Subject: Two-finger angular air gripper for our assembly lines

Hello,

We run automatic assembly lines for small metal and plastic parts. We need a pneumatic gripper whose two fingers swing open and shut, about 4,000 a year for new stations and replacements. It should be a middle-priced unit. Our own fitters repair grippers at the bench, so wearing pieces must be replaceable with ordinary hand tools.

Each station has one switched air line, 0.25 to 0.6 MPa, filtered but not oiled. Air must close the fingers, and venting must open them without a second line. At 0.5 MPa each finger must give 0.31 N m about its pivot, which is 15.5 N at 20 mm, and the pair must hold a 0.15 kg part. The fingers must swing from 15 degrees open to 5 degrees past parallel. They must still close at 0.25 MPa.

The duty is up to 180 cycles a minute, at -10 to 60 °C. We want ten million cycles before the first overhaul.

The gripper rides on light arms: no more than 110 g, and within 70 x 40 x 25 mm without fittings or our jaws.

It must fit our existing brackets and accessories:
- Rear face: a locating recess 17 H9, 1.5 mm deep, and two M4 threads placed diagonally on 26 x 15 mm.
- Both broad faces: two M4 threads 24 mm apart, which also let M3 bolts pass right through.
- One narrow face: two M4 threads 15 mm apart.
- Air port: M5.
- Our jaws: two M3 threads 7 mm apart on each finger.
- Position switches, at some stations: a slot with a 4 mm neck, 5 mm wide behind it and 7 mm deep, along a narrow face.

Regards,
Production Engineering

---

**What the fingers have to do**

The ruling number is 310 N mm at each finger at 0.5 MPa, after the return spring and seals have taken their share. Two fingers at 15.5 N with a friction of 0.1 hold 3.1 N, and the part weighs 1.5 N. That leaves about 11 m/s² for the arm's acceleration.

At 180 cycles a minute each half cycle lasts 0.17 s. The return must overcome seals that have stood and stuck, and closing must still work at 0.25 MPa.

**Getting the moment between the mounting threads**

The M4 threads 24 mm apart limit the cylinder: their inner edges lie only 10 mm from its axis.

| Choice | Option | Result |
|---|---|---|
| Cylinder | One piston pulling 8 mm arms, 9 mm rod | Needs about 109 N, so a 19 mm bore; about 0.5 mm of wall remains beside the M4 threads. Rejected |
| | Two opposed pistons in one 16 mm bore | 69 N from each, and 2 mm beside the threads. Chosen |
| Centre drive | One bare pin in both arms | The arms shift opposite ways, so the pin must rub. Rejected |
| | One roller for each arm | Each rolls on its own. Chosen |
| Body | Steel | The same volume weighs about 140 g. Rejected |
| | Aluminium | About 48 g. Chosen |

Air enters between the pistons. Piston A goes back and pulls the fingers' inner arms. Piston B slides on A's rod, goes forward and pushes rollers in the fingers' outer heels. Each has π/4 × (16² − 9²) = 137 mm². Equal and opposite air forces act on either side of each pivot, so they turn the finger with little load on its shaft.

**Levers, spring and what is left for grip**

The pivots stand 8 mm either side of the bore axis and the arms reach that axis. The heel rollers lie 5.2 mm outside the pivots. Their outer edges reach 16.2 mm from the axis, inside the 17 mm half width.

With the fingers parallel at 0.5 MPa, each finger gets:

- Air: 34.4 N × (8 + 5.2) = 454 N mm
- Spring: −22.8 / 2 × 8 = −91 N mm
- Seal drag, estimated at 9 N: −9 / 2 × 8 = −36 N mm
- Left: about 327 N mm, before pivot friction

The result is almost the same at +15 and −5 degrees. At 0.25 MPa, with 12 N of break-away drag, at least 80 N mm remains, so the fingers close.

The spring has 0.9 mm wire, 6.7 mm outside diameter, 16 active coils and 33 mm free length, which gives 1.84 N/mm. It pushes with 25 N shut and 19 N open. That is twice the estimated break-away drag when shut. A stronger spring would cost 4 N mm of grip at each finger for every newton.

**Swing and stops**

The fingers swing from +15 to −7.5 degrees, so the required −5 is reached before the stop. A moves 3.2 mm and B 2.0 mm. The tip gap runs from 4.1 to 21.4 mm. Open fingers measure 33.4 mm across, inside the body's width.

When shut, a urethane bumper on A meets the rear cap. When open, A meets B, metal to metal. An 11 mm stop on A keeps a ring of room 1.6 mm long between the pistons, where the air hole enters, so pressure can always part them.

**Two fingers from one pattern**

Each inner arm is 2.4 mm thick and lies just above the finger's middle plane. Turning one finger over lets the arms overlap with 0.1 mm between them, and one pattern serves both sides. The rod ends in a fork with a 5.1 mm slot around the 4.9 mm pair. Each arm has an open notch, because its roller shifts about 0.2 mm along it during the swing.

**Carrying B's push past the arms**

B pushes through a 1.2 mm steel plate with two wings. A flat plate would put its staked rim about 1 mm into the inner arms when shut, so the wings step forward 3.3 mm. At 0.6 MPa each roller carries 41 N, 5.9 mm from the start of the bend. On a section 7.6 x 1.2 mm that is 134 MPa.

**Air ways and seals**

The supply hole opens into a ramped relief groove 16.8 mm across. The piston seal measures 16.4 mm free, so it passes the hole's edge untouched during assembly and never reaches it at work. The second port vents the spring's room through a drilled duct, closed at the rear by a pressed ball.

The switch slot leaves 1.9 mm to the cylinder and 1.5 mm at the relief groove. There, 0.6 MPa × 8.4 / 1.5 gives 3.4 MPa. With no oil in the air, the seals depend on their grease, whose life has to be tested. A magnet ring in A serves the switches. The gripper has no cables of its own. A single hose feeds the M5 port through a flow restrictor, which offers the hose fitting the same M5 thread.

**How 4,000 a year shapes the pieces**

| Piece | Material | Process and its demand |
|---|---|---|
| Body | Aluminium 6063-T6 | Extruded bar, sawn, machined, honed, hard anodised; switch slots run full length |
| Fingers | Stainless 420 | Investment cast with the roller pocket, milled, hardened, ground |
| Pivot shafts | Stainless 420 | Turned, hardened, ground; plain pins |
| Rollers, centre pin | 16MnCr5 | Turned, case-hardened, ground |
| Pistons A and B | Aluminium 6061-T6 | Turned, hard anodised; A's fork milled |
| Thrust plate | 16MnCr5 | Stamped and bent, case-hardened, ground on the wings |
| Cap | Aluminium 6061-T6 | Turned, anodised |
| Bumper | TPU | Injection moulded, parted round its bead |
| Spring | Stainless 304 | Coiled, stress relieved |
| Plug | Brass C360 | Turned from hexagon bar, nickel plated |
| Labels | PET | Die cut |

Bought parts are the NBR U-cups, cap O-ring, plug washer, magnet, needle rollers, clips, set screws, ball and flow restrictor.

**Assembly and bench repair**

1. Press the ball into the body. Dress piston A with magnet, seals and bumper; the seals go over a thin sleeve that covers the fork.
2. Stake the plate on B, fit its seal and slide B onto A's rod. Fit centre rollers, pin and E-clip.
3. Ease the greased pistons in from the front.
4. Fit a side roller and its needle in each heel, then slide each finger in from its side, needle level. Push in the pivot shafts and lock them with set screws.
5. Fit spring, cap and circlip from the rear, then plug, flow restrictor and labels.

Repair reverses this with hex keys, 5.5 and 8 mm spanners, circlip pliers, a pin punch and a small screwdriver for the E-clip. New seals on A also need the thin sleeve, which has to be supplied and isn't in the model yet. The cheeks keep the heel needles in, so those need no fastening.

**Check against the request**

| Target | Verdict |
|---|---|
| 0.31 N m at 0.5 MPa | Not shown: about 320 N mm is left after pivot friction, only 3% spare, and 2.5 N more seal drag than estimated uses that up; to be tested, and the spring or levers changed if the drag is higher |
| Hold 0.15 kg | Met at 0.5 MPa, friction 0.1 and 20 mm from the pivot: 3.1 N against 1.5 N. At 0.25 MPa only about 0.8 N is sure, so the buyer must be asked for the lowest pressure when carrying |
| +15 to −5 degrees | Shut, met: −7.5. Open, not shown: +15 has 0.04 mm to spare between the pistons, about 0.2 degrees; the tolerances have to be added up, and A's stop shortened if they need more |
| Close at 0.25 MPa; open when vented | Met by calculation; to be tested, also at −10 °C |
| −10 to 60 °C | To be tested |
| 180 cycles a minute | To be tested with the flow restrictor fitted, as it also delays the venting; at 60 mm/s A's stroke takes 0.05 s |
| Ten million cycles | Not shown with light jaws, as the estimated shock comes within 4% of the thrust plate's limit; not met with heavier jaws until the flow restrictor's setting for them is worked out; then to be tested |
| 110 g | Met: 100 g estimated, with the 7 g flow restrictor |
| 70 x 40 x 25 mm | Met: 63.5 x 35.9 x 22, with plug; the flow restrictor is a fitting and stands 20 mm off the narrow face |
| Brackets, port, jaws, switches | Met: recess 17 H9 x 1.5; M4 on 26 x 15, 24 and 15 mm; port M5; M3 7 mm apart; slot 4 and 5 mm wide, 7.1 deep. Through bolts cross the switch slots 23.3 mm from the rear, ahead of the magnet |
| Hand-tool repair | Met in part: the staked plate is replaced together with piston B, and new seals on A need the thin sleeve, which has still to be supplied |
| Middle price | Not costed; to be priced at 4,000 a year |

The weak spot is the hard open stop. Even with light jaws, the shock at the fork's pin holes is estimated at 130 to 160 MPa, against about 170 for ten million cycles, a limit that hard anodising can lower. The thrust plate may see 600 to 830 MPa against about 860. Heavier jaws would use up both margins, so a one-way flow restrictor at the M5 port lets air in freely and throttles it on the way out. Its needle screw must slow the opening, yet keep it within the 0.17 s half cycle. Before release, the opening speed that each weight of jaw allows, light ones too, has to be worked out with the anodic coat counted in, and the first lot must pass a life test with heavy jaws.

Without air the gripper drops its part, which follows from opening when vented. Before it runs, each station needs a guard round the arm's reach that stops a falling or flung part. This need is still missed: the guard's size and strength have to be worked out from the reach and speed of the buyer's arm, and the model doesn't have it.

design.py (build123d, millimetres) builds the pieces and their assembly, and ends with product, the parts list, where each made piece names the folder of its shop programs. Its other words: bodies: what moves as one, the first standing still; joins: how the copies of a body hold; joints: a tree, each at 0 in the pose drawn; flexible: thin and springy; stops: copies that meet at the end of a range; loops: pins that close a linkage; followers: pushed along until they touch; springs: their two ends; order: each copy with the way it comes from, and how far; show: about six seconds of the product at work; stands: false if it is held, hung or bolted down; mounted: what a wall, door or bench holds; set: formed after fitting; along: threaded on before the wire is fixed; yearly: how many are made in a year; spec: the ratings, loads, sizes and flows of such a product; drives: what moves each axis; tools: tool points with their payload.

FILE: design.py
"""Angular air gripper, 16 mm bore, single acting, normally open (type ).

Air at port S enters between two pistons. Piston A goes back and pulls the fingers' inner arms,
piston B goes forward and pushes the rollers in their heels. A spring behind A opens them again.
 x runs along the bore, from the rear face to the fingers."""
from math import cos, pi, radians, sin, tan

from build123d import *


# Body: an extruded bar with a switch groove in each narrow face
BODY_L, BODY_W, BODY_T = 44.6, 34, 22
CORNER, EDGE = 0.5, 0.4  # chamfers along the bar, and round its ends
GROOVE = [(0, 4.8), (0.2, 4.4), (1.1, 4.4), (1.5, 4), (3.4, 4), (3.7, 5), (7.1, 5)]  # depth, width
GROOVE_R = 0.4
BORE = 16  # H9, honed, and polished to Ra 0.4 after anodising
RECESS_D, RECESS_L = 17, 1.5  # locating recess, 17 H9
CAP_SEAT = 5.6
CLIP_GROOVE_D, CLIP_GROOVE_W = 17.8, 1.1  # DIN 472, bore 17
MOUTH_D = 17
LEAD_IN = 30  # degrees, wherever a seal enters a bore
CLIP_RAMP_L = (CLIP_GROOVE_D - RECESS_D) / 2 / tan(radians(LEAD_IN))  # the circlip groove's unloaded flank leads the cap's gasket into its seat
LEAD = 0.3  # chamfer wherever one piece is put into another
SLOT_X, SLOT_W, SLOT_EDGE = 30, 8.1, 0.5
PIVOT_X, PIVOT_Y, PIVOT_D, PIVOT_SINK = 41, 8, 3, 3.5
DRILL_POINT = 140

# Tapped holes: size, pitch, countersink, length of full thread
FACE_TAP = (4, 0.7, 4.5, 8.5)  # M4 from each broad face into the groove; an M3 bolt passes right through
REAR_TAP = (4, 0.7, 4.5, 8)  # M4
SIDE_TAP = (4, 0.7, 4.5, 6.5)  # M4
LOCK_TAP = (3, 0.5, 3.4, 7.2)  # M3
PORT_TAP = (5, 0.8, 5, 4.5)  # M5 x 0.8 air ports, for face-sealing fittings to ISO 16030
PLUG_TAP = (3, 0.5, 3.1, 4.3)  # M3
JAW_TAP = (3, 0.5, 3.9, 6.2)  # M3, for the user's jaws
TAP_LEAD, TAP_CLEAR = 3, 1.5  # pitches: the tap's tip beyond the full thread
FACE_X, FACE_Y = 23.3, 12
REAR_Y, MOUNT_Z = 13, 7.5
SIDE_X = 28.3
PORT_X, PORT_Z = 18.1, 6  # O lies above the groove, S below it
PLUG_X = 6

# Air ways: S opens between the pistons; O vents the spring's room by way of the plugged seat
AIR_D, AIR_DEPTH = 1.5, 13.2
RELIEF_D, RELIEF_W = 16.8, 1.9  # S breaks into this ramped groove, so that A's seal goes in clear of the hole's edge
DUCT_D, DUCT_Y, DUCT_L = 1.7, 13, 16.5
BALL_D, BALL_SINK = 2, 2.2  # the ball shuts the duct, which is never under pressure
BALL_SEAT_D, BALL_SEAT_L = 1.85, 1.6  # the ball swages its seat in the drilled hole

# Finger: x runs from its pivot to its tip, y outward. It is hardened through
OPEN, SHUT = 15, -7.5  # degrees from parallel; the rated grip, +15 to -5, lies within
FINGER_L, FINGER_T, ROOT_W, TIP_R, FINGER_EDGE = 22.4, 8, 6.6, 1, 0.4
JAW_W, JAW_FROM = 6.2, 6.3
JAW_HOLE_END, JAW_HOLE_PITCH = 4, 7
HEEL_FRONT, HEEL_R, HUB_R = 3, 2.1, 1.5
HEEL_X, HEEL_Y = -2, 5.2  # the side roller's axle
POCKET_R, POCKET_W, POCKET_FILLET = 3.2, 4.8, 0.5
ARM_T, ARM_GAP, ARM_FRONT, ARM_ROOT_R = 2.4, 0.1, 4, 1.2
ARM_PEAK, ARM_END, ARM_NOSE, ARM_FILLET = 9.4, 11.5, 2.8, 0.5
PRONG_END, PRONG_R = 10.5, 0.4
NOTCH_X, NOTCH_Y, NOTCH_W = -0.3, -7.5, 4.5  # takes the centre roller
HUB_REAR = HEEL_X - HEEL_R
JAW_HOLES = [FINGER_L - JAW_HOLE_END - k * JAW_HOLE_PITCH for k in range(2)]

PLAY = 0.03  # of a ground running fit
SHAFT_L, SHAFT_EDGE = 21.8, 0.2
ROLLER_D, ROLLER_L, ROLLER_EDGE = 5.5, 4.4, 0.15
ROLLER_PLAY = 0.1  # the rollers' bores are reamed before hardening
NEEDLE_D, NEEDLE_L = 2.5, 7.8  # DIN 5402 needle roller
NEEDLE_BORE = NEEDLE_D + 0.05  # a greased slip fit that puts no strain on the hard heel; the body's cheeks shut the needle in
PIN_D, PIN_TAIL, PIN_FLOAT = 2.5, 1, 0.2
PIN_HEAD_D, PIN_HEAD_T, PIN_SEAT_D = 3.7, 0.8, 4  # the head lies on a spot face outside the fork's lower cheek
E_GROOVE_D, E_GROOVE_W, E_D, E_T = 1.9, 0.55, 4.5, 0.5  # DIN 6799 1.9
LOCK_L = 5  # set screw

# Piston A, from its rear face
SLIDE_PLAY = 0.1  # half of it is taken up by the anodic coats
PISTON_D = BORE - SLIDE_PLAY
ROD_BORE = 9
ROD_D, ROD_EDGE = ROD_BORE - SLIDE_PLAY, 0.5
HEAD_L, LAND = 7.6, 0.8
MAGNET_D, MAGNET_BORE, MAGNET_L, MAGNET_GROOVE_W, MAGNET_CUT = 15.6, 12.6, 2.5, 2.6, 0.5
# The sliding seals are greased pneumatic U-cups, open toward the room between the pistons: air presses their lips on, and venting eases them
SEAL_W, SEAL_L, SEAL_GROOVE_W = 1.5, 2, 2.3
SEAL_FLARE, SEAL_LIP_T, SEAL_CUP_L, SEAL_CUP_W, SEAL_HEEL_GAP = 0.2, 0.45, 1.3, 0.4, 0.15
SEAL_GROOVE_D = BORE - 2 * SEAL_W
ROD_GROOVE_D, ROD_SEAL_AT = ROD_BORE - 2 * SEAL_W, 18.2
STOP_D, STOP_L = 11, 1.6  # meets piston B when the fingers are open
SPRING_HOLE_D, SPRING_HOLE_L = 7, 17
BUMPER_D, BUMPER_BORE, BUMPER_T, BUMPER_SUNK = 10.2, 7.2, 2.8, 1.8
BEAD_D, BEAD_T, BEAD_LEAD = 11.1, 0.8, 0.3  # the bumper's bead snaps behind a lip in the piston
LIP_D, UNDERCUT_D, UNDERCUT_W = 10.4, 11.2, 1
VENT_W, VENT_DEPTH, VENTS = 1.5, 0.6, 2  # notches in the bumper's face
PIN_AT, FORK_NOSE, FORK_W, FORK_L = 33.2, 3.4, 5.1, 9
CLIP_FLAT, CLIP_FLAT_W = 4, 5
SEAL_A_AT = LAND + MAGNET_GROOVE_W + LAND
ROD_END = PIN_AT + FORK_NOSE
E_GROOVE_AT = 2 * CLIP_FLAT + PIN_FLOAT
PIN_L = E_GROOVE_AT + E_GROOVE_W + PIN_TAIL

# Piston B and the thrust plate that is staked on it
SLEEVE_L, SEAL_B_AT, SLEEVE_LEAD = 11.6, 2, 0.6
COLLAR_D, COLLAR_BORE, RIM_D, RIM_T = 11, 9.4, 11.8, 0.5
PLATE_T, PLATE_W, PLATE_SPAN, PLATE_R = 1.2, 7.6, 30, 0.6
PLATE_D, PLATE_HOLE = 15.5, 11.15
JOG_FROM, JOG, JOG_ANGLE, JOG_R = 7.5, 3.3, 55, 1.8
JOG_SLOPE = (JOG - (2 * JOG_R + PLATE_T) * (1 - cos(radians(JOG_ANGLE)))) / sin(radians(JOG_ANGLE))
JOG_RUN = (2 * JOG_R + PLATE_T) * sin(radians(JOG_ANGLE)) + JOG_SLOPE * cos(radians(JOG_ANGLE))

# Rear cap, circlip and spring
CAP_D, CAP_T = RECESS_D - SLIDE_PLAY, 3
GASKET_BORE, GASKET_CORD, GASKET_GROOVE_D, GASKET_GROOVE_W = 15, 1, 15.4, 1.4
SPRING_SEAT_L = 1.6
CLIP_T, CLIP_BACK, CLIP_ENDS, CLIP_GAP, LUG_D, LUG_HOLE = 1, 2, 1.2, 64, 3.4, 1.7  # DIN 472 17 x 1
SPRING_D, WIRE, COILS, SPRING_FREE = 6.7, 0.9, 16, 33  # 1.84 N/mm: 25 N shut, 23 N parallel and 19 N open

# Plug and label
PLUG_AF, PLUG_HEAD, PLUG_EDGE = 5.5, 1.5, 30
PLUG_L, PLUG_NECK_D, PLUG_NECK_L = 4.7, 2.3, 1  # its tip leaves a third of the duct open
PLUG_SHOULDER_D, PLUG_SHOULDER_L = 3.9, 0.4  # seats on the body, and sets the washer's squeeze to 20%
WASHER_D, WASHER_BORE, WASHER_T = 6, 4, 0.5
PLUG_THREAD_AT = PLUG_SHOULDER_L + PLUG_NECK_L
LABEL_L, LABEL_W, LABEL_T, LABEL_R, LABEL_X = 30, 8, 0.1, 0.5, 7.1
LABEL_SUNK, LABEL_GAP, LABEL_SEAT_R = 0.15, 0.25, 1.2  # each label lies just under its mounting face, which seats on metal

# Flow restrictor in port S: air enters freely and is throttled on its way out, which softens the open stop
RESTRICTOR_L, RESTRICTOR_AF, RESTRICTOR_HEX_L, RESTRICTOR_STEM = 20, 8, 12, 4
RESTRICTOR_SEAT_D, RESTRICTOR_SEAT_L = 7, 1  # seals on the flat between the switch groove and the body's edge
RESTRICTOR_WAY, RESTRICTOR_SCREW_D = 2.2, 4
INLET_D, INLET_L, INLET_AT = 7.5, 8, 7  # takes the user's M5 hose fitting


def pin_x(angle):
    """Where the centre pin stands when the fingers are at this angle."""
    return PIVOT_X + PIVOT_Y * tan(radians(angle)) + NOTCH_X / cos(radians(angle))


def on_finger(x, y, angle=SHUT):
    """A point of a finger: its distance from the rear face, and from the bore's axis."""
    a = radians(angle)
    return PIVOT_X + x * cos(a) - y * sin(a), PIVOT_Y + x * sin(a) + y * cos(a)


AXIS_Z = BODY_T / 2
CAP_X = RECESS_L + CLIP_T
A_X = pin_x(SHUT) - PIN_AT
ROLLER_X, ROLLER_Y = on_finger(HEEL_X, HEEL_Y)
PLATE_X = ROLLER_X - ROLLER_D / 2 - JOG - PLATE_T
B_X = PLATE_X - SLEEVE_L
STROKE_A = pin_x(OPEN) - pin_x(SHUT)
STROKE_B = ROLLER_X - on_finger(HEEL_X, HEEL_Y, OPEN)[0]
SPRING_X = CAP_X + CAP_T - SPRING_SEAT_L
SPRING_L = A_X + SPRING_HOLE_L - SPRING_X

FACE_HOLES = [(FACE_X, side * FACE_Y) for side in (-1, 1)]  # x, y
PIVOTS = [(PIVOT_X, side * PIVOT_Y) for side in (-1, 1)]  # x, y
REAR_HOLES = [(side * REAR_Y, side * MOUNT_Z) for side in (-1, 1)]  # y, z
SIDE_HOLES = [(SIDE_X, side * MOUNT_Z) for side in (-1, 1)]  # x, z
PORTS = [(PORT_X, side * PORT_Z) for side in (-1, 1)]  # x, z

STANDING = (Align.CENTER, Align.CENTER, Align.MIN)
HANGING = (Align.CENTER, Align.CENTER, Align.MAX)


def turned(points):
    """A solid of revolution about z, from a half section of (radius, z)."""
    with BuildPart() as solid:
        with BuildSketch(Plane.XZ):
            with BuildLine():
                Polyline(points, close=True)
            make_face()
        revolve(axis=Axis.Z)
    return solid.part


def point_length(d):
    return d / 2 / tan(radians(DRILL_POINT / 2))


def drilled(d, depth):
    """The room that a drill leaves, from z = 0 downward."""
    return turned([(0, 0), (d / 2, 0), (d / 2, -depth), (0, -depth - point_length(d))])


def tap_depths(tap):
    """How deep the tap's tip goes, and how deep the drill."""
    _, pitch, _, length = tap
    return length + TAP_LEAD * pitch, length + (TAP_LEAD + TAP_CLEAR) * pitch


def tapped(tap):
    """The room of a countersunk, tapped hole, from z = 0 downward."""
    d, pitch, sink, _ = tap
    core, (tip, depth) = d - pitch, tap_depths(tap)
    mouth = [(sink / 2, 0), (d / 2, (d - sink) / 2)] if sink > d else [(d / 2, 0)]
    return turned([(0, 0), *mouth, (d / 2, -tip), (core / 2, -tip), (core / 2, -depth), (0, -depth - point_length(core))])


def countersunk(d):
    return turned([(0, 0), (d / 2, 0), (0, -d / 2)])


def ring_groove(outer, root, start, width):
    """The four corners of a groove in a half section."""
    return [(outer / 2, start), (root / 2, start), (root / 2, start + width), (outer / 2, start + width)]


def facing(point, outward):
    return Plane(origin=point, z_dir=outward)


def bar_outline():
    with BuildSketch() as bar:
        Rectangle(BODY_W, BODY_T)
        chamfer(bar.vertices(), CORNER)
    return bar.sketch


def switch_grooves():
    with BuildSketch() as grooves:
        with BuildLine():
            wall = [(BODY_W / 2 - depth, width / 2) for depth, width in GROOVE]
            Polyline(*wall, *[(y, -z) for y, z in reversed(wall)], close=True)
        make_face()
        fillet(grooves.vertices().group_by(Axis.X)[0], GROOVE_R)
        mirror(about=Plane.YZ)
    return grooves.sketch


def label_seat():
    with BuildSketch() as seat:
        with Locations((LABEL_X, 0)):
            RectangleRounded(LABEL_W + 2 * LABEL_GAP, LABEL_L + 2 * LABEL_GAP, LABEL_SEAT_R)
    return seat.sketch


def make_body():
    lead, ramp = [(d - BORE) / 2 / tan(radians(LEAD_IN)) for d in (MOUTH_D, RELIEF_D)]
    near, far = PORT_X - RELIEF_W / 2, PORT_X + RELIEF_W / 2
    relief = [(BORE / 2, near - ramp), (RELIEF_D / 2, near), (RELIEF_D / 2, far), (BORE / 2, far + ramp)]
    side, top = BODY_W / 2, BODY_T / 2
    with BuildPart() as body:
        extrude(Plane.YZ * bar_outline(), BODY_L)
        chamfer(body.faces().filter_by(Axis.X).edges(), EDGE)
        extrude(Plane.YZ * switch_grooves(), BODY_L, mode=Mode.SUBTRACT)
        # Recess, circlip groove with its ramp, cap seat, cylinder with its relief, and the wider mouth
        with Locations(Plane.YZ):
            add(turned([(0, 0), (RECESS_D / 2 + LEAD, 0), (RECESS_D / 2, LEAD),
                        *ring_groove(RECESS_D, CLIP_GROOVE_D, RECESS_L, CLIP_GROOVE_W)[:3], (RECESS_D / 2, RECESS_L + CLIP_GROOVE_W + CLIP_RAMP_L),
                        (RECESS_D / 2, CAP_SEAT), (BORE / 2, CAP_SEAT), *relief, (BORE / 2, SLOT_X - lead), (MOUTH_D / 2, SLOT_X),
                        (MOUTH_D / 2, BODY_L - EDGE), (MOUTH_D / 2 + EDGE, BODY_L), (0, BODY_L)]), mode=Mode.SUBTRACT)
        # The slot for the fingers, chamfered where it leaves the narrow faces
        with BuildSketch(Plane.YZ.offset(SLOT_X)):
            Rectangle(BODY_W, SLOT_W)
            with Locations([(a * side, b * SLOT_W / 2) for a in (-1, 1) for b in (-1, 1)]):
                RegularPolygon(SLOT_EDGE, 4)
        extrude(amount=BODY_L - SLOT_X, mode=Mode.SUBTRACT)
        # Pivot holes, and the set screw for each: in the upper cheek on the port side, in the lower one opposite
        with Locations(PIVOTS):
            Hole(PIVOT_D / 2)
        with Locations([facing((x, y, way * top), (0, 0, way)) for x, y in PIVOTS for way in (-1, 1)]):
            add(countersunk(PIVOT_SINK), mode=Mode.SUBTRACT)
        with Locations([facing((PIVOT_X, way * side, -way * MOUNT_Z), (0, way, 0)) for way in (-1, 1)]):
            add(tapped(LOCK_TAP), mode=Mode.SUBTRACT)
        # Mounting threads on four sides
        with Locations([facing((x, y, way * top), (0, 0, way)) for x, y in FACE_HOLES for way in (-1, 1)]):
            add(tapped(FACE_TAP), mode=Mode.SUBTRACT)
        with Locations([facing((0, y, z), (-1, 0, 0)) for y, z in REAR_HOLES]):
            add(tapped(REAR_TAP), mode=Mode.SUBTRACT)
        with Locations([facing((x, side, z), (0, 1, 0)) for x, z in SIDE_HOLES]):
            add(tapped(SIDE_TAP), mode=Mode.SUBTRACT)
        # Ports, the plug's seat, and the air ways
        with Locations([facing((x, -side, z), (0, -1, 0)) for x, z in PORTS]):
            add(tapped(PORT_TAP), mode=Mode.SUBTRACT)
        with Locations(facing((PLUG_X, -side, PORT_Z), (0, -1, 0))):
            add(tapped(PLUG_TAP), mode=Mode.SUBTRACT)
        with Locations(facing((PLUG_X, -side, PORT_Z), (0, -1, 0)), facing((PORT_X, -side, -PORT_Z), (0, -1, 0))):
            add(drilled(AIR_D, AIR_DEPTH), mode=Mode.SUBTRACT)
        with Locations(facing((0, -DUCT_Y, PORT_Z), (-1, 0, 0))):
            add(drilled(DUCT_D, DUCT_L), mode=Mode.SUBTRACT)
            add(drilled(BALL_SEAT_D, BALL_SEAT_L), mode=Mode.SUBTRACT)
            add(countersunk(BALL_SINK), mode=Mode.SUBTRACT)
        for way in (-1, 1):
            extrude(Plane.XY.offset(way * top) * label_seat(), -way * LABEL_SUNK, mode=Mode.SUBTRACT)
    return body.part


def finger_outline():
    half, heel = ROOT_W / 2, HEEL_Y + HEEL_R
    corners = [((FINGER_L, -half), TIP_R), ((FINGER_L, half), TIP_R), ((HEEL_FRONT, half), HUB_R),
               ((HEEL_FRONT, heel), HUB_R), ((HUB_REAR, heel), HEEL_R), ((HUB_REAR, -half), HUB_R)]
    with BuildSketch() as outline:
        Polygon([at for at, _ in corners], align=None)
        for at, radius in corners:
            fillet(outline.vertices().sort_by_distance((*at, 0))[0], radius)
    return outline.sketch


def arm_outline():
    """The inner arm, before its notch is cut."""
    half = ROOT_W / 2
    with BuildSketch() as arm:
        with BuildLine():
            Polyline((ARM_FRONT + ARM_ROOT_R, -half), (ARM_FRONT + ARM_ROOT_R, 0), (HUB_REAR, 0), (HUB_REAR, -PRONG_END),
                     (NOTCH_X, -PRONG_END), (NOTCH_X, -ARM_END), (ARM_NOSE, -ARM_END), (ARM_FRONT, -ARM_PEAK), (ARM_FRONT, -half - ARM_ROOT_R))
            RadiusArc((ARM_FRONT, -half - ARM_ROOT_R), (ARM_FRONT + ARM_ROOT_R, -half), ARM_ROOT_R)
        make_face()
        fillet(arm.vertices().sort_by_distance((HUB_REAR, -PRONG_END, 0))[0], PRONG_R)
    return arm.sketch


def notch_outline():
    with BuildSketch() as notch:
        with Locations((NOTCH_X, NOTCH_Y - ARM_END / 2)):
            SlotCenterToCenter(ARM_END, NOTCH_W, rotation=90)
        with Locations((NOTCH_X - NOTCH_W / 2, -PRONG_END), (NOTCH_X + NOTCH_W / 2, -ARM_END)):
            RegularPolygon(LEAD, 4)
    return notch.sketch


def pocket(reach=4 * POCKET_R):
    """The room for the side roller, open outward and to the rear."""
    corner = (HEEL_X + POCKET_R, HEEL_Y - POCKET_R, 0)
    with BuildPart() as room:
        with BuildSketch() as plan:
            with Locations(corner):
                Rectangle(4 * POCKET_R, reach, align=(Align.MAX, Align.MIN))
            fillet(plan.vertices().sort_by_distance(corner)[0], POCKET_R)
        extrude(amount=POCKET_W / 2, both=True)
        rims = room.faces().filter_by(Axis.Z).edges()
        fillet(rims - rims.group_by(Axis.X)[0] - rims.group_by(Axis.Y)[-1], POCKET_FILLET)
    return room.part


def arm():
    """The arm lies above the finger's middle plane, and runs into the hub with a fillet on each side."""
    with BuildPart() as beside:
        with BuildSketch(Plane.XY.offset(ARM_T / 2)):
            Rectangle(3 * FINGER_L, 2 * FINGER_L)
            add(finger_outline(), mode=Mode.SUBTRACT)
        extrude(amount=FINGER_T)
        fillet(beside.faces().sort_by(Axis.Z)[0].inner_wires()[0].edges(), ARM_FILLET)
        mirror(about=Plane.XY)
    with BuildPart() as blade:
        with Locations((0, 0, (ARM_GAP + ARM_T) / 2)):
            add(extrude(arm_outline(), ARM_T / 2 + ARM_FILLET, both=True, mode=Mode.PRIVATE))
            add(beside.part, mode=Mode.SUBTRACT)
    return blade.part


def make_finger():
    with BuildPart() as finger:
        extrude(finger_outline(), FINGER_T / 2, both=True)
        chamfer(finger.faces().filter_by(Axis.Z).edges(), FINGER_EDGE)
        add(arm())
        extrude(notch_outline(), FINGER_T, both=True, mode=Mode.SUBTRACT)
        add(pocket(), mode=Mode.SUBTRACT)
        # The machined faces that the user's jaws are bolted to
        with Locations([(JAW_FROM, way * (JAW_W + ROOT_W) / 2) for way in (-1, 1)]):
            Box(FINGER_L, ROOT_W, FINGER_T, align=(Align.MIN, Align.CENTER, Align.CENTER), mode=Mode.SUBTRACT)
        with Locations([facing((x, way * JAW_W / 2, 0), (0, way, 0)) for x in JAW_HOLES for way in (-1, 1)]):
            add(tapped(JAW_TAP), mode=Mode.SUBTRACT)
        Hole(PIVOT_D / 2)
        with Locations((HEEL_X, HEEL_Y)):
            Hole(NEEDLE_BORE / 2)
        for at, d in (((0, 0), PIVOT_SINK), ((HEEL_X, HEEL_Y), NEEDLE_BORE + 2 * ROLLER_EDGE)):
            with Locations([facing((*at, way * FINGER_T / 2), (0, 0, way)) for way in (-1, 1)]):
                add(countersunk(d), mode=Mode.SUBTRACT)
    return finger.part


def make_pivot_shaft():
    with BuildPart() as shaft:
        Cylinder((PIVOT_D - PLAY) / 2, SHAFT_L, align=STANDING)
        chamfer(shaft.edges().filter_by(GeomType.CIRCLE), SHAFT_EDGE)
    return shaft.part


def roller(d, axle, length):
    with BuildPart() as ring:
        Cylinder(d / 2, length, align=STANDING)
        Hole((axle + ROLLER_PLAY) / 2)
        chamfer(ring.edges().filter_by(GeomType.CIRCLE), ROLLER_EDGE)
    return ring.part


def make_side_roller():
    return roller(ROLLER_D, NEEDLE_D, ROLLER_L)


def make_centre_roller():
    return roller(NOTCH_W - PLAY, PIN_D, ARM_T)


def make_centre_pin():
    """The underside of its head is z = 0."""
    d = PIN_D - PLAY
    with BuildPart() as pin:
        Cylinder(PIN_HEAD_D / 2, PIN_HEAD_T, align=HANGING)
        Cylinder(d / 2, PIN_L, align=STANDING)
        ends = pin.faces().sort_by(Axis.Z)
        chamfer(ends[-1].edges(), LEAD)
        chamfer(ends[0].edges(), ROLLER_EDGE)
        with BuildSketch(Plane.XY.offset(E_GROOVE_AT)):
            Circle(d)
            Circle(E_GROOVE_D / 2, mode=Mode.SUBTRACT)
        extrude(amount=E_GROOVE_W, mode=Mode.SUBTRACT)
    return pin.part


def make_piston_a():
    """Piston, rod and fork in one, along z; the centre pin lies along x."""
    r, e, rod = PISTON_D / 2, LEAD, ROD_D / 2
    with BuildPart() as piston:
        add(turned([(0, 0), (r - e, 0), (r, e), *ring_groove(PISTON_D, MAGNET_BORE, LAND, MAGNET_GROOVE_W),
                    *ring_groove(PISTON_D, SEAL_GROOVE_D, SEAL_A_AT, SEAL_GROOVE_W), (r, HEAD_L - e), (r - e, HEAD_L),
                    (STOP_D / 2, HEAD_L), (STOP_D / 2, HEAD_L + STOP_L), (rod, HEAD_L + STOP_L),
                    *ring_groove(ROD_D, ROD_GROOVE_D, ROD_SEAL_AT, SEAL_GROOVE_W),
                    (rod, ROD_END - ROD_EDGE), (rod - ROD_EDGE, ROD_END), (0, ROD_END)]))
        add(turned([(0, 0), (LIP_D / 2 + LEAD, 0), (LIP_D / 2, LEAD), *ring_groove(LIP_D, UNDERCUT_D, BUMPER_SUNK - UNDERCUT_W, UNDERCUT_W)[:3],
                    (0, BUMPER_SUNK)]), mode=Mode.SUBTRACT)
        Cylinder(SPRING_HOLE_D / 2, SPRING_HOLE_L, align=STANDING, mode=Mode.SUBTRACT)
        with BuildSketch(Plane.XZ):
            with Locations((0, ROD_END)):
                Rectangle(FORK_W, 2 * FORK_L)
                with GridLocations(FORK_W, 0, 2, 1):
                    RegularPolygon(LEAD, 4)
        extrude(amount=ROD_D, both=True, mode=Mode.SUBTRACT)
        with Locations(facing((CLIP_FLAT, 0, PIN_AT), (1, 0, 0))):
            Hole(PIN_D / 2)
            Cylinder(PIN_SEAT_D / 2, rod, align=STANDING, mode=Mode.SUBTRACT)
            add(countersunk(PIN_D + 2 * LEAD), mode=Mode.SUBTRACT)
        with Locations((-CLIP_FLAT, 0, PIN_AT)):
            Box(rod, ROD_D, CLIP_FLAT_W, align=(Align.MAX, Align.CENTER, Align.CENTER), mode=Mode.SUBTRACT)
    return piston.part


def sleeve(collar):
    """Piston B, along z, with the given end of its collar."""
    r, e, bore = PISTON_D / 2, LEAD, ROD_BORE / 2
    with BuildPart() as piston:
        add(turned([(bore, SLEEVE_LEAD), (bore + SLEEVE_LEAD * tan(radians(LEAD_IN)), 0), (r - e, 0), (r, e),
                    *ring_groove(PISTON_D, SEAL_GROOVE_D, SEAL_B_AT, SEAL_GROOVE_W), (r, SLEEVE_L - e), (r - e, SLEEVE_L),
                    (COLLAR_D / 2, SLEEVE_L), *collar, (COLLAR_BORE / 2, SLEEVE_L), (bore, SLEEVE_L)]))
    return piston.part


def make_piston_b():
    seat = SLEEVE_L + PLATE_T
    return sleeve([(COLLAR_D / 2, seat), (RIM_D / 2, seat), (RIM_D / 2, seat + RIM_T), (COLLAR_BORE / 2, seat + RIM_T)])


def plate_outline(span):
    with BuildSketch() as outline:
        RectangleRounded(PLATE_W, span, PLATE_R)
        Circle(PLATE_D / 2)
        fillet([v for v in outline.vertices() if PLATE_W / 2 < abs(v.Y) < PLATE_D / 2], PLATE_R)
        Circle(PLATE_HOLE / 2, mode=Mode.SUBTRACT)
    return outline.sketch


def make_thrust_plate():
    """A disc with two raised wings that reach out under the side rollers."""
    mid = JOG_R + PLATE_T / 2
    knee = JOG_FROM + mid * tan(radians(JOG_ANGLE / 2))
    crest = knee + JOG / tan(radians(JOG_ANGLE))
    wing = [(knee, PLATE_T / 2), (crest, JOG + PLATE_T / 2), (PLATE_SPAN, JOG + PLATE_T / 2)]
    with BuildPart() as plate:
        with BuildSketch(Plane.YZ):
            with BuildLine():
                FilletPolyline(*[(-y, z) for y, z in reversed(wing)], *wing, radius=mid)
                offset(amount=PLATE_T / 2)
            make_face()
        extrude(amount=PLATE_D, both=True)
        extrude(plate_outline(PLATE_SPAN), JOG + PLATE_T, mode=Mode.INTERSECT)
    return plate.part


def make_cap():
    """Its outer face is z = 0."""
    r, e = CAP_D / 2, LEAD
    with BuildPart() as cap:
        add(turned([(0, 0), (r - e, 0), (r, e), *ring_groove(CAP_D, GASKET_GROOVE_D, (CAP_T - GASKET_GROOVE_W) / 2, GASKET_GROOVE_W),
                    (r, CAP_T - e), (r - e, CAP_T), (0, CAP_T)]))
        with Locations((0, 0, CAP_T)):
            Cylinder(SPRING_HOLE_D / 2, SPRING_SEAT_L, align=HANGING, mode=Mode.SUBTRACT)
    return cap.part


def make_bumper():
    with BuildPart() as bumper:
        Cylinder(BUMPER_D / 2, BUMPER_T, align=STANDING)
        with Locations((0, 0, BUMPER_T)):
            Cylinder(BEAD_D / 2, BEAD_T, align=HANGING)
        chamfer(bumper.edges().group_by(Axis.Z)[-1], BEAD_LEAD)
        Hole(BUMPER_BORE / 2)
        with PolarLocations(BUMPER_BORE / 2, VENTS, start_angle=45):
            Box(BUMPER_BORE, VENT_W, VENT_DEPTH, align=STANDING, mode=Mode.SUBTRACT)
    return bumper.part


def make_spring():
    with BuildPart() as spring:
        Cylinder(SPRING_D / 2, SPRING_L, align=STANDING)
        Hole(SPRING_D / 2 - WIRE)
    return spring.part


def make_plug():
    """The underside of its head is z = 0."""
    d, pitch = PLUG_TAP[:2]
    corner = PLUG_AF / cos(radians(30)) / 2
    bevel = (corner - PLUG_AF / 2) * tan(radians(PLUG_EDGE))
    with BuildPart() as plug:
        with BuildSketch():
            RegularPolygon(corner, 6)
        extrude(amount=PLUG_HEAD)
        add(turned([(0, 0), (PLUG_AF, 0), (PLUG_AF, PLUG_HEAD - 2 * bevel), (2 * corner - PLUG_AF / 2, PLUG_HEAD - 2 * bevel),
                    (PLUG_AF / 2, PLUG_HEAD), (0, PLUG_HEAD)]), mode=Mode.INTERSECT)
        add(turned([(0, 0), (PLUG_SHOULDER_D / 2, 0), (PLUG_SHOULDER_D / 2, -PLUG_SHOULDER_L),
                    (PLUG_NECK_D / 2, -PLUG_SHOULDER_L), (PLUG_NECK_D / 2, -PLUG_THREAD_AT), (d / 2, -PLUG_THREAD_AT),
                    (d / 2, -PLUG_L + 0.7 * pitch), (d / 2 - 0.7 * pitch, -PLUG_L), (0, -PLUG_L)]))
    return plug.part


def make_label():
    with BuildPart() as label:
        with BuildSketch():
            RectangleRounded(LABEL_W, LABEL_L, LABEL_R)
        extrude(amount=LABEL_T)
    return label.part


# Bought parts
def u_cup(bore):
    """A lip seal for this bore, with its lips free: its heel is z = 0, and its cup opens toward +z."""
    outer, inner, floor = bore / 2, bore / 2 - SEAL_W, SEAL_L - SEAL_CUP_L
    mid, lip = (outer + inner) / 2, SEAL_W / 2 + SEAL_FLARE
    with BuildPart() as seal:
        add(turned([(inner, 0), (outer - SEAL_HEEL_GAP, 0), (outer - SEAL_HEEL_GAP, floor), (mid + lip, SEAL_L), (mid + lip - SEAL_LIP_T, SEAL_L),
                    (mid + SEAL_CUP_W / 2, floor), (mid - SEAL_CUP_W / 2, floor), (mid - lip + SEAL_LIP_T, SEAL_L), (mid - lip, SEAL_L), (inner, floor)]))
    return seal.part


def make_piston_seal():
    return u_cup(BORE)


def make_rod_seal():
    return u_cup(ROD_BORE)


def make_cap_gasket():
    with BuildPart() as ring:
        Torus((GASKET_BORE + GASKET_CORD) / 2, GASKET_CORD / 2)
    return ring.part


def make_magnet():
    """A ring of magnetic rubber, cut once so that it opens over the piston."""
    with BuildPart() as magnet:
        Cylinder(MAGNET_D / 2, MAGNET_L, align=STANDING)
        Hole(MAGNET_BORE / 2)
        Box(MAGNET_D, MAGNET_CUT, MAGNET_L, align=(Align.MIN, Align.CENTER, Align.MIN), mode=Mode.SUBTRACT)
    return magnet.part


def make_circlip():
    """As it sits in its groove, with the gap toward +y."""
    r = CLIP_GROOVE_D / 2
    with BuildPart() as clip:
        with BuildSketch():
            Circle(r)
            with Locations((0, (CLIP_BACK - CLIP_ENDS) / 2)):
                Circle(r - (CLIP_BACK + CLIP_ENDS) / 2, mode=Mode.SUBTRACT)
            reach = 2 * r * tan(radians(CLIP_GAP / 2))
            Polygon((0, 0), (reach, 2 * r), (-reach, 2 * r), align=None, mode=Mode.SUBTRACT)
            with PolarLocations(RECESS_D / 2 - LUG_D / 2, 2, 90 - CLIP_GAP / 2, CLIP_GAP, endpoint=True):
                Circle(LUG_D / 2)
                Circle(LUG_HOLE / 2, mode=Mode.SUBTRACT)
        extrude(amount=CLIP_T)
    return clip.part


def make_e_clip():
    with BuildPart() as clip:
        with BuildSketch():
            Circle(E_D / 2)
            Circle(E_GROOVE_D / 2, mode=Mode.SUBTRACT)
            Rectangle(E_D, 0.85 * E_GROOVE_D, align=(Align.MIN, Align.CENTER), mode=Mode.SUBTRACT)
        extrude(amount=E_T)
    return clip.part


def make_needle():
    with BuildPart() as needle:
        Cylinder(NEEDLE_D / 2, NEEDLE_L)
        chamfer(needle.edges().filter_by(GeomType.CIRCLE), ROLLER_EDGE)
    return needle.part


def make_set_screw():
    d, key = LOCK_TAP[0], 1.5
    with BuildPart() as screw:
        Cylinder(d / 2, LOCK_L, align=HANGING)
        chamfer(screw.edges().sort_by(Axis.Z)[0], 0.12 * d)
        with BuildSketch():
            RegularPolygon(key / 2, 6, major_radius=False)
        extrude(amount=-0.65 * d, mode=Mode.SUBTRACT)
    return screw.part


def make_ball():
    with BuildPart() as ball:
        Sphere(BALL_D / 2)
    return ball.part


def make_plug_washer():
    with BuildPart() as washer:
        Cylinder(WASHER_D / 2, WASHER_T)
        Hole(WASHER_BORE / 2)
    return washer.part


def make_flow_restrictor():
    """Its seat is z = 0 and its inlet looks toward -x; the check lip and the needle's tip are left out."""
    with BuildPart() as restrictor:
        Cylinder(PORT_TAP[0] / 2, RESTRICTOR_STEM, align=HANGING)
        Cylinder(RESTRICTOR_SEAT_D / 2, RESTRICTOR_SEAT_L, align=STANDING)
        with BuildSketch(Plane.XY.offset(RESTRICTOR_SEAT_L)):
            RegularPolygon(RESTRICTOR_AF / 2, 6, major_radius=False)
        extrude(amount=RESTRICTOR_HEX_L)
        Cylinder(RESTRICTOR_SCREW_D / 2, RESTRICTOR_L, align=STANDING)
        with Locations(facing((-INLET_L, 0, INLET_AT), (-1, 0, 0))):
            Cylinder(INLET_D / 2, INLET_L, align=HANGING)
            add(tapped(PORT_TAP), mode=Mode.SUBTRACT)
        with Locations((0, 0, -RESTRICTOR_STEM)):
            Cylinder(RESTRICTOR_WAY / 2, RESTRICTOR_STEM + INLET_AT + RESTRICTOR_WAY / 2, align=STANDING, mode=Mode.SUBTRACT)
    return restrictor.part


def at(x, y=0, z=0, turn=(0, 0, 0)):
    """A place, measured from the middle of the rear face."""
    return Location((x, y, AXIS_Z + z), turn)


def in_bore(x, way=1):
    return at(x, turn=(0, way * 90, 0))

if __name__ == "__main__":
    finger, shaft, side_roller, needle = make_finger(), make_pivot_shaft(), make_side_roller(), make_needle()
    centre_roller, seal, set_screw, label = make_centre_roller(), make_piston_seal(), make_set_screw(), make_label()
    lock_y = PIVOT_Y + (PIVOT_D - PLAY) / 2 + LOCK_L
    assembly = Compound(children=[
        at(0) * make_body(),  # Body-1
        at(PIVOT_X, -PIVOT_Y, turn=(180, 0, SHUT)) * finger,  # Finger-1
        at(PIVOT_X, PIVOT_Y, turn=(0, 0, SHUT)) * finger,  # Finger-2
        *[at(x, y, -SHAFT_L / 2) * shaft for x, y in PIVOTS],  # Pivot shaft
        *[at(PIVOT_X, way * lock_y, -way * MOUNT_Z, (-way * 90, 0, 0)) * set_screw for way in (-1, 1)],  # Set screw
        *[at(ROLLER_X, way * ROLLER_Y, -ROLLER_L / 2) * side_roller for way in (-1, 1)],  # Side roller
        *[at(ROLLER_X, way * ROLLER_Y) * needle for way in (-1, 1)],  # Needle
        in_bore(A_X) * make_piston_a(),  # Piston A-1
        in_bore(A_X + BUMPER_SUNK - BUMPER_T) * make_bumper(),  # Bumper-1
        in_bore(A_X + LAND + (MAGNET_GROOVE_W - MAGNET_L) / 2) * make_magnet(),  # Magnet-1
        in_bore(A_X + SEAL_A_AT) * seal,  # Piston seal-1
        in_bore(A_X + ROD_SEAL_AT + SEAL_GROOVE_W, -1) * make_rod_seal(),  # Rod seal-1
        at(pin_x(SHUT), z=-CLIP_FLAT) * make_centre_pin(),  # Centre pin-1
        *[at(pin_x(SHUT), z=z) * centre_roller for z in (-ARM_GAP / 2 - ARM_T, ARM_GAP / 2)],  # Centre roller
        at(pin_x(SHUT), z=CLIP_FLAT + PIN_FLOAT, turn=(0, 0, 90)) * make_e_clip(),  # E-clip-1
        in_bore(B_X) * make_piston_b(),  # Piston B-1
        in_bore(B_X + SEAL_B_AT + SEAL_GROOVE_W, -1) * seal,  # Piston seal-2
        in_bore(PLATE_X) * make_thrust_plate(),  # Thrust plate-1
        in_bore(SPRING_X) * make_spring(),  # Spring-1
        in_bore(CAP_X) * make_cap(),  # Cap-1
        in_bore(CAP_X + CAP_T / 2) * make_cap_gasket(),  # Cap gasket-1
        in_bore(RECESS_L) * make_circlip(),  # Circlip-1
        at(BALL_D / 2, -DUCT_Y, PORT_Z) * make_ball(),  # Ball-1
        at(PLUG_X, -BODY_W / 2 - PLUG_SHOULDER_L / 2, PORT_Z, (90, 0, 0)) * make_plug_washer(),  # Plug washer-1
        at(PLUG_X, -BODY_W / 2 - PLUG_SHOULDER_L, PORT_Z, (90, 0, 30)) * make_plug(),  # Plug-1
        at(PORT_X, -BODY_W / 2, -PORT_Z, (90, 0, 0)) * make_flow_restrictor(),  # Flow restrictor-1
        *[at(LABEL_X, z=z) * label for z in (BODY_T / 2 - LABEL_SUNK, LABEL_SUNK - BODY_T / 2 - LABEL_T)],  # Label
    ])

AREA = pi / 4 * (BORE**2 - ROD_BORE**2)  # of each piston: 69 N at 0.5 MPa, on levers of 8 and 5.2
THRUST = AREA * (1 + STROKE_B / STROKE_A)  # N a MPa at piston A, with B's push carried over by the fingers
# Vented, the three lip seals drag about 4 N at piston A, and 12 N at break-away after standing: the spring has twice that when shut.
# At 0.5 MPa they drag about 9 N; with spring and pivots, that leaves 320 N mm a finger, and 80 at 0.25 MPa. The drags are estimates
SWING = OPEN - SHUT
PIN = [pin_x(SHUT), 0, AXIS_Z]
GRIP_AT, MOMENT, RATED_MPA, TOP_MPA = 20, 310, 0.5, 0.6  # 310 N mm a finger at 0.5 MPa: 15.5 N at 20 from the pivot
GRIP_X, GRIP_Y = on_finger(GRIP_AT, -JAW_W / 2)
SIDES = [(1, -1), (2, 1)]  # number, sign of y

product = {
    "name": "Angular air gripper",
    "yearly": 4000,
    "pieces": {
        "Body": {"folder": "body", "material": "aluminium 6063-T6", "finish": "aluminium",
                 "threads": [{"male": False, "d": PLUG_TAP[0], "pitch": PLUG_TAP[1], "from": [PLUG_X, -BODY_W / 2, PORT_Z], "to": [PLUG_X, tap_depths(PLUG_TAP)[0] - BODY_W / 2, PORT_Z]},
                             {"male": False, "d": PORT_TAP[0], "pitch": PORT_TAP[1], "from": [PORT_X, -BODY_W / 2, -PORT_Z], "to": [PORT_X, tap_depths(PORT_TAP)[0] - BODY_W / 2, -PORT_Z]}]},
        "Finger": {"folder": "finger", "material": "stainless steel 420", "finish": "#77746f steel"},
        "Pivot shaft": {"folder": "pivot_shaft", "material": "stainless steel 420", "finish": "#77746f steel"},
        "Side roller": {"folder": "side_roller", "material": "case-hardening steel 16MnCr5", "finish": "steel"},
        "Centre roller": {"folder": "centre_roller", "material": "case-hardening steel 16MnCr5", "finish": "steel"},
        "Centre pin": {"folder": "centre_pin", "material": "case-hardening steel 16MnCr5", "finish": "blackened steel"},
        "Piston A": {"folder": "piston_a", "material": "aluminium 6061-T6", "finish": "dark grey anodised aluminium"},
        "Piston B": {"folder": "piston_b", "material": "aluminium 6061-T6", "finish": "dark grey anodised aluminium", "set": True},
        "Thrust plate": {"folder": "thrust_plate", "material": "case-hardening steel 16MnCr5", "finish": "nickel"},
        "Cap": {"folder": "cap", "material": "aluminium 6061-T6", "finish": "aluminium"},
        "Bumper": {"folder": "bumper", "material": "TPU", "finish": "#d9b36a plastic"},
        "Spring": {"folder": "spring", "material": "stainless steel 304", "finish": "stainless steel"},
        "Plug": {"folder": "plug", "material": "brass C360", "finish": "nickel",
                 "threads": [{"male": True, "d": PLUG_TAP[0], "pitch": PLUG_TAP[1], "from": [0, 0, -PLUG_THREAD_AT], "to": [0, 0, -PLUG_L]}]},
        "Label": {"folder": "label", "material": "PET", "finish": "#dcdbd8 plastic"},
        "Set screw": {"bought": f"ISO4026 M{LOCK_TAP[0]}x{LOCK_L}", "finish": "blackened steel"},
        "Needle": {"bought": f"needle roller DIN 5402 {NEEDLE_D} x {NEEDLE_L}, 60 HRC", "material": "bearing steel 100Cr6", "finish": "steel", "grams": 0.3},
        "E-clip": {"bought": f"DIN6799 {E_GROOVE_D}", "finish": "blackened steel"},
        "Circlip": {"bought": f"internal circlip DIN 472 {RECESS_D} x {CLIP_T}, phosphated", "material": "spring steel", "finish": "blackened steel", "grams": 0.6, "flexible": True},
        "Piston seal": {"bought": f"low-friction pneumatic U-cup lip seal {BORE} x {SEAL_GROOVE_D:g} x {SEAL_L}, NBR 70 Shore A, greased", "material": "rubber NBR", "finish": "black rubber", "grams": 0.13},
        "Rod seal": {"bought": f"low-friction pneumatic U-cup lip seal {ROD_BORE} x {ROD_GROOVE_D:g} x {SEAL_L}, NBR 70 Shore A, greased", "material": "rubber NBR", "finish": "black rubber", "grams": 0.07},
        "Cap gasket": {"bought": f"ORING {GASKET_BORE}x{GASKET_CORD}", "material": "rubber NBR", "finish": "black rubber"},
        "Magnet": {"bought": f"split rubber magnet ring for a {BORE} mm cylinder, {MAGNET_D} x {MAGNET_BORE} x {MAGNET_L}", "material": "rubber NBR", "finish": "#3a302c rubber", "grams": 0.6},  # filled with ferrite
        "Plug washer": {"bought": f"NBR sealing washer {WASHER_BORE} x {WASHER_D} x {WASHER_T}", "material": "rubber NBR", "finish": "black rubber", "grams": 0.01},
        "Ball": {"bought": f"BALL {BALL_D}"},
        "Flow restrictor": {"bought": "one-way flow restrictor, M5 elbow with M5 inlet and face seal, free inward and throttled outward", "material": "brass", "finish": "nickel", "grams": 7,
                            "threads": [{"male": True, "d": PORT_TAP[0], "pitch": PORT_TAP[1], "from": [0, 0, 0], "to": [0, 0, -RESTRICTOR_STEM]}]},
    },
    "bodies": {
        "body": ["Body-1"],
        "piston A": ["Piston A-1", "Bumper-1", "Magnet-1", "Piston seal-1", "Rod seal-1", "Centre pin-1", "E-clip-1"],
        "piston B": ["Piston B-1", "Thrust plate-1", "Piston seal-2"],
        **{f"finger {n}": [f"Finger-{n}", f"Needle-{n}"] for n, _ in SIDES},
        **{f"side roller {n}": [f"Side roller-{n}"] for n, _ in SIDES},
        **{f"centre roller {n}": [f"Centre roller-{n}"] for n, _ in SIDES},
    },
    # The set screws and the plug go in with thread locker, which no join names
    "joins": [
        ["Ball-1", "Body-1", "press"], ["Bumper-1", "Piston A-1", "snap"], ["Piston B-1", "Thrust plate-1", "stake"],
        *[[f"Label-{n}", "Body-1", "glue"] for n, _ in SIDES],
    ],
    "joints": [
        {"name": "piston A", "type": "slide", "on": "body", "moves": "piston A", "at": [A_X, 0, AXIS_Z], "axis": [1, 0, 0], "range": [0, STROKE_A]},
        {"name": "piston B", "type": "slide", "on": "body", "moves": "piston B", "at": [B_X, 0, AXIS_Z], "axis": [-1, 0, 0], "range": [0, STROKE_B]},
        *[{"name": f"finger {n}", "type": "hinge", "on": "body", "moves": f"finger {n}", "at": [PIVOT_X, way * PIVOT_Y, AXIS_Z], "axis": [0, 0, way], "range": [0, SWING]} for n, way in SIDES],
        *[{"name": f"side roller {n}", "type": "hinge", "on": f"finger {n}", "moves": f"side roller {n}", "at": [ROLLER_X, way * ROLLER_Y, AXIS_Z], "axis": [0, 0, 1]} for n, way in SIDES],
        *[{"name": f"centre roller {n}", "type": "hinge", "on": "piston A", "moves": f"centre roller {n}", "at": [PIN[0], 0, AXIS_Z + way * (ARM_T + ARM_GAP) / 2], "axis": [0, 0, 1]} for n, way in SIDES],
    ],
    "loops": [
        {"between": [f"finger {n}", f"centre roller {n}"], "type": "slot", "at": [PIN[0], 0, AXIS_Z + way * (ARM_T + ARM_GAP) / 2], "axis": [0, 0, 1],
         "along": [-sin(radians(SHUT)), way * cos(radians(SHUT)), 0]} for n, way in SIDES
    ],
    # Air, not a spring, holds piston B against both side rollers; once vented, the rollers push it back
    "followers": [{"joint": "piston B", "between": ["Thrust plate-1", "Side roller-1"], "toward": -1}],
    "stops": [
        {"joint": "piston A", "at": 0, "between": ["Bumper-1", "Cap-1"]},
        {"joint": "piston A", "at": STROKE_A, "between": ["Piston A-1", "Piston B-1"]},
    ],
    "springs": [{"copy": "Spring-1", "from": ["body", [SPRING_X, 0, AXIS_Z]], "to": ["piston A", [SPRING_X + SPRING_L, 0, AXIS_Z]]}],
    # The only supply is air, 0.25 to 0.6 MPa at port S from the host's 3/2 valve; port O breathes. There are no electrics.
    "drives": [{"joint": "piston A", "by": ["Body-1", "Piston A-1"], "rated": round(RATED_MPA * THRUST), "peak": round(TOP_MPA * THRUST), "speed": 60, "brake": False}],
    "tools": [{"on": "Finger-2", "at": [GRIP_X, GRIP_Y, AXIS_Z], "payload_kg": 0.15}],  # both fingers share it
    "order": [
        {"group": "piston A", "steps": [
            {"put": ["Piston A-1"]},
            {"put": ["Magnet-1"], "from": [-1, 0, 0], "travel": 6},
            {"put": ["Piston seal-1"], "from": [1, 0, 0], "travel": 35},
            {"put": ["Rod seal-1"], "from": [1, 0, 0], "travel": 25},  # both seals slide on over a thin fitting sleeve that covers the fork
            {"put": ["Bumper-1"], "from": [-1, 0, 0], "travel": 5}]},
        {"group": "piston B", "steps": [
            {"put": ["Piston B-1"]},
            {"put": ["Thrust plate-1"], "from": [1, 0, 0], "travel": 6},
            {"put": ["Piston seal-2"], "from": [-1, 0, 0], "travel": 6}]},
        {"group": "pistons", "steps": [
            {"put": ["@piston A"]},
            {"put": ["@piston B"], "from": [1, 0, 0], "travel": 26},
            *[{"put": [f"Centre roller-{n}"], "from": [1, 0, 0], "travel": 8} for n, _ in SIDES],  # they lie on the lower cheek, and one arm holds their rims while the pin goes in
            {"put": ["Centre pin-1"], "from": [0, 0, -1], "travel": 12},
            {"put": ["E-clip-1"], "from": [0, -1, 0], "travel": 6}]},
        *[{"group": f"finger {n}", "steps": [
            {"put": [f"Finger-{n}"]},
            {"put": [f"Side roller-{n}"], "from": [-1, 0, 0], "travel": 8},
            {"put": [f"Needle-{n}"], "from": [0, 0, 1], "travel": 10}]} for n, _ in SIDES],  # the finger then stands on edge, needle level, until it is in the slot
        {"group": "cap", "steps": [{"put": ["Cap-1"]}, {"put": ["Cap gasket-1"], "from": [1, 0, 0], "travel": 4}]},
        {"put": ["Body-1"]},
        {"put": ["Ball-1"], "from": [-1, 0, 0], "travel": 4},
        {"put": ["@pistons"], "from": [1, 0, 0], "travel": 42},
        *[{"put": [f"@finger {n}"], "from": [-sin(radians(SHUT)), way * cos(radians(SHUT)), 0], "travel": 24} for n, way in SIDES],
        {"put": ["Pivot shaft-1", "Pivot shaft-2"], "from": [0, 0, 1], "travel": 24},
        *[{"put": [f"Set screw-{n}"], "from": [0, way, 0], "travel": 10} for n, way in SIDES],
        {"put": ["Spring-1"], "from": [-1, 0, 0], "travel": 24},
        {"put": ["@cap"], "from": [-1, 0, 0], "travel": 8},
        {"put": ["Circlip-1"], "from": [-1, 0, 0], "travel": 5},
        {"put": ["Plug washer-1"], "from": [0, -1, 0], "travel": 4},
        {"put": ["Plug-1"], "from": [0, -1, 0], "travel": 6},
        {"put": ["Flow restrictor-1"], "from": [0, -1, 0], "travel": 8},
        {"put": ["Label-1"], "from": [0, 0, 1], "travel": 5},
        {"put": ["Label-2"], "from": [0, 0, -1], "travel": 5},
    ],
    "show": [
        {"move": {"piston A": STROKE_A}, "seconds": 1.2}, {"move": {"piston A": 0}, "seconds": 1.2},
        {"move": {"piston A": STROKE_A}, "seconds": 1}, {"move": {"piston A": 0}, "seconds": 0.6},
        {"move": {"piston A": STROKE_A}, "seconds": 1}, {"move": {"piston A": 0}, "seconds": 1},
    ],
    "stands": False,
    "mounted": ["Body-1"],
    "spec": {
        "grams": 100,
        "size": [63.5, BODY_W + RESTRICTOR_L, BODY_T],  # 35.9 wide without the flow restrictor, which is a fitting
        "mates": [["Body-1", "M5"], ["Flow restrictor-1", "M5"], ["Body-1", "M4"], ["Finger-1", "M3"], ["Finger-2", "M3"]],
        "work": [{"drive": "piston A", "by": "fluid", "out": "finger 2", "travel": SWING, "newtons": MOMENT, "rated": round(RATED_MPA * THRUST)}],
        "loads": [{"in": "Body-1", "bar": 10 * TOP_MPA},
                  *[{"on": f"Finger-{n}", "newtons": round(MOMENT / GRIP_AT * TOP_MPA / RATED_MPA), "way": [0, way, 0], "at": [GRIP_X, way * GRIP_Y, AXIS_Z]} for n, way in SIDES]],
        # Neither way runs through: S ends between the pistons, O in the spring's room
        "flows": [
            {"of": "air", "bar": 10 * TOP_MPA, "in": [PORT_X, 1 - BODY_W / 2, AXIS_Z - PORT_Z], "out": [PORT_X, 0, AXIS_Z - (BORE + ROD_D) / 4], "bore": AIR_D},
            {"of": "air", "bar": 0, "in": [SPRING_X + SPRING_L / 2, 0, AXIS_Z], "out": [PORT_X, 1 - BODY_W / 2, AXIS_Z + PORT_Z], "bore": VENT_DEPTH}],
    },
}
